We need an end cap for our 120 mm fibre raceway, the open yellow channel that carries patch cords over the racks in data halls. Where a run stops, cords slide out or hang over the sawn edge, and installers tape the end shut. Plan on 20,000 caps a year. One person on a ladder has to fit and remove it by hand, without tools and without moving a cord. It should take a 50 N push outward on its middle without staying bent or coming off. Halls and ceiling voids run from -25 to +60 °C, and the plastics there must be UL 94 V-0. Nothing may snag a cord, and I want no metal in the cable space. Runs often end near a wall, so stay within 5 mm beyond the cut, and within 30 mm back along the channel, where the first hanger can sit. Keep it under 60 g, not counting any fasteners.

The channel is fixed. It's 120 mm inside at the foot of the straight walls, with walls up to 2.5 mm thick that lean out 1.5°, outside corners of R16.4 and a height of 100 mm. Four T-slot rails run along the outside and end flush with the cut, each 25 mm wide with a 12 mm mouth. Two are underneath, 54 mm between centres and 13 mm deep. One is on each side, centred 75.9 mm above the channel's underside, with upright outer faces 156.1 mm over the pair. Our other fittings use M5 T-head screws in these rails (heads 12 mm along the rail) with hand nuts. The optional lid snaps over a 4 mm high bead on top of each wall and has two small ribs underneath, 65 mm apart. It still has to go on.

We're a normal cable-management firm: extrusion, injection moulding, sheet-metal work and painting, a toolroom, and the usual suppliers for fasteners, rubber and machined parts.

---

**What a cord can do to the cap**

The load that matters is 50 N outward on the middle of the cap, about 49 mm above the channel's underside. It tries to bend the cap and to pull it off along the channel. Sideways knocks matter less, because the channel's own shape can carry them.

The other demands are about access and space. The cap must go on and come off along the channel, since cords lie inside and the rails are outside. It may add 5 mm beyond the cut and reach back 30 mm.

**Holding on to a sawn end**

A push-on cap with a deep skirt needs no hardware. But a sawn end has no catch to snap behind, so its grip would depend on the fit over walls whose thickness varies. The rails offer a real clamp, so I use them with the M5 T-head screws and hand nuts of the other fittings.

Hand tightening to an assumed 0.3 N·m gives 0.3 / (0.2 × 0.005) = 300 N per screw. With a friction of 0.25, each clamp holds 75 N against sliding. Clamping only the side rails would leave the push 26.5 mm below the clamps and the bottom of the cap free to swing out. I therefore clamp all four rails. By moments about the bottom clamps, the side pair takes about 50 × 62 / 89 = 35 N, or 18 N each.

**Open slots**

Each clamp is a fork: a flat tongue square to the plate, lying on the outer face of a rail, with a slot open toward the channel. All four slots pass round their screws in one push, if the screws stand near the middle of the rails' mouths. To remove the cap, the installer slackens the nuts and pulls; the screws stay in the rails.

Closed holes look safer but hold no better, because a T-head can slide along its rail too. They would also mean feeding four heads into four rails at once, and they would need side cores in a mould.

The slot is 7 mm wide at its round end and opens to 7.4 mm before the mouth radii, which leaves 2 mm over an M5 shank. It is 15 mm long in a 22.7 mm fork. The remaining 7.7 mm of solid fork braces the corner.

**A plate without edges for cords**

A folded steel cap suits the shop, but the flat area is about 15,400 mm², so even 1 mm steel weighs 15.4 cm³ × 7.85 = 121 g. It would also put metal at the cords.

I choose one moulding in a V-0 grade of PC/ABS, coloured through. Rigid PVC is cheaper and can reach V-0 without an added flame retardant, but at 60 °C it yields at about 25 MPa, below the 26 MPa that I estimate for a full push. PC/ABS is about as stiff and still yields at some 40 MPa there.

The plate is 2.2 mm thick where the channel seats and 3 mm between the channel's walls, with the added 0.8 mm on its inner face. At 2.2 mm throughout, the top edge would bow 3 to 4 mm during a full push and stand 5 or 6 mm beyond the cut. Much thinner round the outside, and the plastic would struggle to fill the prongs, some 145 mm from a gate on the top edge. The thicker part runs up to the top edge, stops 0.8 mm short of the thickest wall and is rounded R0.5. Apart from that low edge beside the wall, both faces are smooth inside the channel's outline. Ribs across the inner face would catch cords, and on the outer face they would not help the corners, where the stress peaks.

The outline follows the channel: 132.6 mm wide at the top, sides leaning 1.5°, lower corners R18. Four tabs, 18 mm wide, carry the plate out to the forks, with R3 blends at their roots.

**Finding the channel by feel**

The forks arrive first. The side pair stand 156.9 mm apart for rails measuring 156.1 mm, and a lead-in opens them to 158.9 mm at the tips. The bottom forks lie against the floor rails.

Then a 4.5 mm lip passes round the outside of the wall, with 0.4 mm of play. It is 1.2 mm thick at the root and has a 30° lead-in. Its root radius is also 0.4 mm, so it fits in the play and the channel's end still seats flat on the plate. The lip has 26 mm gaps for the 25 mm floor rails and ends 13 mm below the centre of each side rail. That leaves a length down each side and round the corner, and a short one between the floor rails.

**The corner between tab and fork**

The push tries to open this corner, and its inside radius can only be 0.2 mm because the rail's end seats there. Left bare, it would be a notch at the point where the load turns.

The rail's open mouth gives room for a brace. Two ribs, 1.4 mm thick and 6 mm apart, measure 8.2 mm over their roots and enter the 12 mm mouth. At 4.5 mm high they raise the section modulus from 18 × 2.2² / 6 = 14.5 mm³ to about 30 mm³. They blend into the fork with R4.5 and taper to nothing 12.5 mm from it, so they end without a step and stop at least 0.5 mm short of the channel's floor and walls.

With the shank at the slot's end, a 12 mm screw head comes within 4.2 mm of the plate. The ribs are lower than that from 1.5 mm off the fork onward, so the head clears if the rail's hooks are at least that thick.

**Letting the lid on**

The top corners are rounded ears, 4 mm high, that continue the beads on the walls. The side notches below them leave the lid its undercut if its sides run long. These are about 2 mm deep and stay over the wall, so they do not open the cable space. Between the ears the top edge runs straight. Notches for the lid's ribs, 4 mm wide, would let a thin cord drop in. Instead the lid is cut to end 2 mm short of the channel's end, which leaves 2 - 0.8 = 1.2 mm to the plate.

**One straight pull of the mould**

At 20,000 a year the cap is injection moulded in a two-cavity, two-plate tool, parted flat where the channel's end seats. Forks, slots, lip, ribs and the plate's added thickness all point the same way, so there are no slides. The two impressions lie with their top edges toward a central sprue, which balances the tool and keeps the gate off the faces and seats. At 45 s a shot, 10,000 shots take 125 hours.

The mould asks for draft: 1° on plate edges, lip and slots, and 0.5° on the clamped faces of the forks and on the ribs. The forks thin from 2.4 mm at the root to 2.0 mm near the tips.

**Bought parts and fitting**

Each cap is packed with four M5 T-head screws and four hand nuts, all bought. On site:

1. Saw the channel square and deburr it. Cut the lid, if there is one, to end 2 mm short of it.
2. Start the nuts on the screws and slide one screw into each rail.
3. Push the cap on until the plate meets the channel.
4. Slide the screws to the slot ends and tighten by hand.

**Check against the brief**

- **Fitting and removal without tools, cords untouched:** met where about 50 mm is free beyond the cut: 25 mm for the depth of the cap, which slides on along the channel, and as much again for the hand behind it. Missed where a run ends nearer to a wall than that. A question to the buyer: can every run stop 50 mm short of a wall? If not, a flat plate on separate clamps has to be worked out, with more loose pieces on the ladder.
- **Beyond the cut, 5 mm:** met at rest, 2.2 mm. To be tested during a full push: a plate 3 mm thick throughout would cut the bow of the top edge from 4 mm to about 4 × (2.2 / 3)³ = 1.6 mm, or 3.8 mm in all. The rim and the tabs stay 2.2 mm, so it bows more, and less than 1.2 mm is left for the give of the forks. The bow with tabs and forks included has to be worked out before the mould is cut; if it passes 2.8 mm, the plate or the tabs must be stiffened.
- **Back along the channel, 30 mm:** met, 22.7 mm.
- **Mass under 60 g:** met; 44.2 cm³ × 1.2 = 53 g.
- **50 N without staying bent:** to be tested, at 60 °C too. I estimate a peak of 26 MPa on the side ribs, against a yield of some 40 MPa for PC/ABS at 60 °C, a margin of 40 / 26 = 1.5.
- **50 N without coming off:** to be tested, also after a long spell at 60 °C, because the plastic creeps under the nuts and the 300 N falls. The worst clamp carries 18 N against 75 N when newly tightened, but open slots leave friction as the only hold, so a nut left loose gives none. How to prevent or notice a loose nut is still to be settled before release.
- **UL 94 V-0:** to be tested for the chosen grade at its thinnest sections.
- **No snagging, no metal inside:** no metal is met. Snagging is to be tested: the mould parts along the top edge, 0.8 mm behind the inner face, and that line must be kept free of flash, with the gate trimmed flush.
- **Lid:** to be tested. The plate stands 0.4 mm above the channel's rim, and the sizes of the lid's ribs are not given, so a lid cut too long may not go down.
- **-25 °C:** knocks in the cold are to be tested.

The top edge has no stiffener, only the thicker plate. I estimate that it bows at least 1.6 mm during a full push, before the give of the forks. The fits should be proved on a sawn length of channel before the mould is cut.

The model below doesn't have the flat plate on separate clamps. The buyer must have answered about the walls before release.

design.py (build123d, millimetres) builds the pieces and their assembly, and ends with product, the parts list, where each made piece names the folder of its shop programs. Its other words: bodies: what moves as one, the first standing still; order: each copy with the way it comes from, and how far; stands: false if it is held, hung or bolted down; mounted: what a wall, door or bench holds; part_of: the larger machine; yearly: how many are made in a year; spec: the ratings, loads, sizes and flows of such a product; tools: tool points with their payload.

FILE: design.py
"""End cap for a 120 mm fibre raceway: one moulding whose four forks slide onto the channel's T-slot rails."""
from math import radians, tan

from build123d import *


HEIGHT, DEPTH = 115.8, 24.9  # over the forks
WALL = 2.2  # beyond the cut; a little over 2, for the plastic to reach the prongs
DRAFT, LEAST_DRAFT = 1, 0.5  # the least on faces that are clamped
EDGE_R = 0.5  # round the outer face and the pad

CHANNEL_W, CHANNEL_WALL = 120, 2.5  # inside at the foot of the straight walls, and the thickest wall
LEAN = 1.5  # of each wall, outward; the faces of the side rails are upright
SIDE_RAIL_D, SIDE_RAIL_DROP = 14, 24.5  # off the wall, and under the top edge
FLOOR_RAIL_D, FLOOR_RAIL_PITCH = 13, 54
PLAY = 0.4  # inside the lip, and inside each side fork until its nut draws the wall out; the floor forks lie on their rails

# Plate: the outline of the channel and the lip
CORNER_R = 18
EAR_H, EAR_R = 4, 2.5  # the rounded top corners, over the side notches
SIDE_NOTCH_H, SIDE_NOTCH_D = 4, 2.2
PAD_T, PAD_PLAY = 0.8, 0.8  # thickens the plate between the channel's walls; the play is to the thickest wall
NOTCH_R = 0.8

# Tabs and forks: one on each of the channel's four rails
TAB_W, TAB_R, BLEND_R = 18, 0.8, 3
FORK_T = 2.4  # at the root
FORK_STEP = 0.2  # a fork stands proud of its tab at the parting line
PRONG_R, MOUTH_R = 3.5, 0.8
SLOT_W, SLOT_L = 7, 15  # clears the ISO metric M5 shank of a T-head screw
SEAT_R = 0.2  # inside the corner, where the deburred end of the rail seats
PRONG_LEAD, PRONG_LEAD_L = 0.8, 2  # lead-in inside the side forks, which straddle the channel

# Lip: passes round the outside of the channel
LIP_H, LIP_R = 4.5, 1.5
LIP_T = 1.2
LIP_LEAD, LEAD_ANGLE = 0.5, 30  # lead-in on its inner edge
ROOT_R = PLAY  # under lips and ribs; it stays clear of the channel's end
RAIL_GAP = 26  # breaks the lip at each rail and leaves a short length between the floor rails

# Ribs: a pair braces each corner, inside the rail's 12 mm mouth and short of the screw's head
RIB_T, RIB_PITCH = 1.4, 6
RIB_H, RIB_L, RIB_R = 4.5, 12.5, 4.5  # they blend into the fork and taper to nothing just before the channel's wall

FORK_L = DEPTH - WALL
FLOOR_Y = FORK_T + FLOOR_RAIL_D - PLAY - LIP_T
PLATE_H = HEIGHT - FLOOR_Y
SIDE_Y = HEIGHT - SIDE_RAIL_DROP
SLOPE = tan(radians(LEAN))
CHANNEL_TOP_X = CHANNEL_W / 2 + CHANNEL_WALL + (PLATE_H - CORNER_R) * SLOPE
TOP_W = 2 * (CHANNEL_TOP_X + PLAY + LIP_T)
SPAN = 2 * (CHANNEL_TOP_X - SIDE_RAIL_DROP * SLOPE + SIDE_RAIL_D + PLAY + FORK_T)
# The middle of each fork's outer face, at its root; local y points toward the channel's wall
SIDE_FORKS = [Location((side * SPAN / 2, SIDE_Y), side * 90) for side in (1, -1)]
FLOOR_FORKS = [Location((side * FLOOR_RAIL_PITCH / 2, 0)) for side in (1, -1)]
FORKS = SIDE_FORKS + FLOOR_FORKS
ON_BASE = (Align.CENTER, Align.MIN)


def sides(part):
    """The faces that run along the mould's pull."""
    return part.faces() - part.faces().filter_by(Axis.Z)


def roots(part):
    """The edges where what was last added rises from the inner face."""
    inner_face = part.faces().filter_by(Plane.XY).filter_by_position(Axis.Z, -SEAT_R, SEAT_R).sort_by(SortBy.AREA)[-1]
    standing = part.faces(Select.LAST).filter_by_position(Axis.Z, -DEPTH, -ROOT_R).edges()
    return [edge for edge in inner_face.edges() if edge in standing]


def channel_outline(inset=0):
    """The inset moves the sides and the floor; the top edge stays."""
    with BuildSketch() as outline:
        with Locations((0, HEIGHT)):
            Trapezoid(TOP_W - 2 * inset, PLATE_H - inset, 90 - LEAN, rotation=180, align=ON_BASE)
        fillet(outline.vertices().group_by(Axis.Y)[0], CORNER_R - inset)
    return outline.sketch


def plate_outline():
    with BuildSketch() as plate:
        add(channel_outline())
        fillet(plate.vertices().group_by(Axis.Y)[-1], EAR_R)
        # Tabs, blended into the plate
        with Locations(FORKS), Locations((0, FORK_STEP)):
            RectangleRounded(TAB_W, FLOOR_Y + CORNER_R, TAB_R, align=ON_BASE)
        necks = [v for v in plate.vertices(Select.LAST) if abs(v.X) < TOP_W / 2 and v.Y > FLOOR_Y / 2]
        fillet(necks, BLEND_R)
        # Side notches under the ears
        with Locations((0, HEIGHT - EAR_H - SIDE_NOTCH_H / 2)), GridLocations(TOP_W, 0, 2, 1):
            Rectangle(2 * SIDE_NOTCH_D, SIDE_NOTCH_H, mode=Mode.SUBTRACT)
        fillet(plate.vertices(Select.LAST), NOTCH_R)
    return plate.sketch


def fork(lead_in):
    """The outer face lies on y = 0, the prongs point toward -z."""
    slot_centre = SLOT_L - SLOT_W / 2  # from the tips
    tip_y = FORK_T - FORK_L * tan(radians(LEAST_DRAFT))
    with BuildPart() as part:
        with BuildSketch(Plane.XZ) as blade:
            Trapezoid(TAB_W, FORK_L, 90 - DRAFT, rotation=180, align=ON_BASE)
            fillet(blade.vertices().group_by(Axis.Y)[0], PRONG_R)
            with Locations((0, -FORK_L)):
                Trapezoid(SLOT_W + 2 * slot_centre * tan(radians(DRAFT)), slot_centre, 90 - DRAFT, align=ON_BASE, mode=Mode.SUBTRACT)
            with Locations((0, slot_centre - FORK_L)):
                Circle(SLOT_W / 2, mode=Mode.SUBTRACT)
            fillet(blade.vertices().group_by(Axis.Y)[0].sort_by(Axis.X)[1:3], MOUTH_R)
        extrude(amount=-FORK_T)
        draft(part.faces().filter_by(Axis.Y), Plane.XY, -LEAST_DRAFT)
        if lead_in:
            with BuildSketch(Plane.YZ):
                Polygon((tip_y - PRONG_LEAD, -FORK_L), (FORK_T, -FORK_L), (FORK_T, PRONG_LEAD_L - FORK_L), align=None)
            extrude(amount=TAB_W, both=True, mode=Mode.SUBTRACT)
    return part.part


def rib():
    """Placed like the fork; its back is sunk in the fork."""
    back, height = FORK_T - SEAT_R, FORK_L - SLOT_L
    with BuildPart() as part:
        # Side view: a taper, with a cove up the fork
        with BuildSketch(Plane.YZ) as profile:
            Polygon((back, 0), (back, -RIB_H), (FORK_T + RIB_L, 0), align=None)
            with Locations((back, 0)):
                Rectangle(FORK_T / 2, height, align=Align.MAX)
            fillet(profile.vertices().group_by(Axis.Y)[1], RIB_R)
        extrude(amount=RIB_T, both=True)
        # Section: drafted flanks with round roots
        with BuildSketch(Plane.XZ) as section:
            Trapezoid(RIB_T, height, 90 - LEAST_DRAFT, rotation=180, align=ON_BASE)
            Rectangle(RIB_PITCH, WALL, align=ON_BASE)
            fillet(section.vertices().group_by(Axis.Y)[1].sort_by(Axis.X)[1:3], ROOT_R)
        extrude(amount=-(FORK_T + RIB_L), mode=Mode.INTERSECT)
    return part.part


def lip_outlines():
    with BuildSketch() as band:
        add(channel_outline())
        offset(amount=-LIP_T, mode=Mode.SUBTRACT)
        with Locations((0, SIDE_Y - RAIL_GAP / 2)):
            Rectangle(SPAN, HEIGHT, align=ON_BASE, mode=Mode.SUBTRACT)
        with Locations((0, FLOOR_Y)), GridLocations(FLOOR_RAIL_PITCH, 0, 2, 1):
            Rectangle(RAIL_GAP, CORNER_R, mode=Mode.SUBTRACT)
    return band.faces()


def lip(outline):
    with BuildPart() as part:
        extrude(outline, LIP_H, dir=(0, 0, -1))
        draft(sides(part), Plane.XY, -DRAFT)
        fillet(part.edges().group_by(Axis.Z)[0].sort_by(SortBy.LENGTH)[:2], LIP_R)
        # Lead-in
        with BuildSketch(Plane.XY.offset(-LIP_H)):
            add(channel_outline())
            offset(amount=LIP_LEAD - LIP_T)
        extrude(amount=LIP_H, taper=LEAD_ANGLE, mode=Mode.SUBTRACT)
    return part.part


def pad():
    """The plate's added thickness, between the channel's walls."""
    with BuildPart() as part:
        extrude(channel_outline(LIP_T + PLAY + CHANNEL_WALL + PAD_PLAY), PAD_T, dir=(0, 0, -1))
        draft(sides(part), Plane.XY, -DRAFT)
        fillet(part.edges().group_by(Axis.Z)[0], EDGE_R)
    return part.part


def make_end_cap():
    """The channel seats on z = 0, where the mould parts, and lies toward -z."""
    with BuildPart() as cap:
        extrude(plate_outline(), WALL, dir=(0, 0, 1))
        draft(sides(cap), Plane.XY, DRAFT)
        fillet(cap.edges().group_by(Axis.Z)[-1], EDGE_R)
        add([lip(outline) for outline in lip_outlines()])
        fillet(roots(cap), ROOT_R)
        add([place * fork(lead_in=True) for place in SIDE_FORKS] + [place * fork(lead_in=False) for place in FLOOR_FORKS])
        fillet(roots(cap), SEAT_R)
        with Locations(FORKS), GridLocations(RIB_PITCH, 0, 2, 1):
            add(rib())
        add(pad())
    return cap.part


if __name__ == "__main__":
    assembly = Compound(children=[
        Location((0, WALL, 0), (90, 0, 0)) * make_end_cap(),  # End cap-1
    ])

product = {
    "name": "Fibre raceway end cap, 120 mm",
    "yearly": 20000,
    "pieces": {"End cap": {"folder": "end_cap", "material": "PC/ABS", "finish": "#f0b81c plastic"}},
    "bodies": {"cap": ["End cap-1"]},
    "order": [{"put": ["End cap-1"]}],
    "stands": False,
    # The kit's four M5 T-head screws and hand nuts clamp the forks on the rails; they and the channel are not drawn
    "mounted": ["End cap-1"],
    "part_of": "fibre raceway",
    "spec": {
        "size": [round(SPAN, 1), DEPTH, HEIGHT],
        "grams": 53,
        "celsius": [-25, 60],
        "mates": [["End cap-1", "120 mm fibre raceway with four T-slot rails"]],
        # The release is the four hand nuts, slackened by two turns and left on the rails
        "swap": {"pull": [0, -1, 0], "grip": "End cap-1", "tools": False},
        "loads": [{"on": "End cap-1", "newtons": 50, "way": [0, -1, 0], "at": [0, WALL + PAD_T, FLOOR_Y + PLATE_H / 2]}],
    },
}
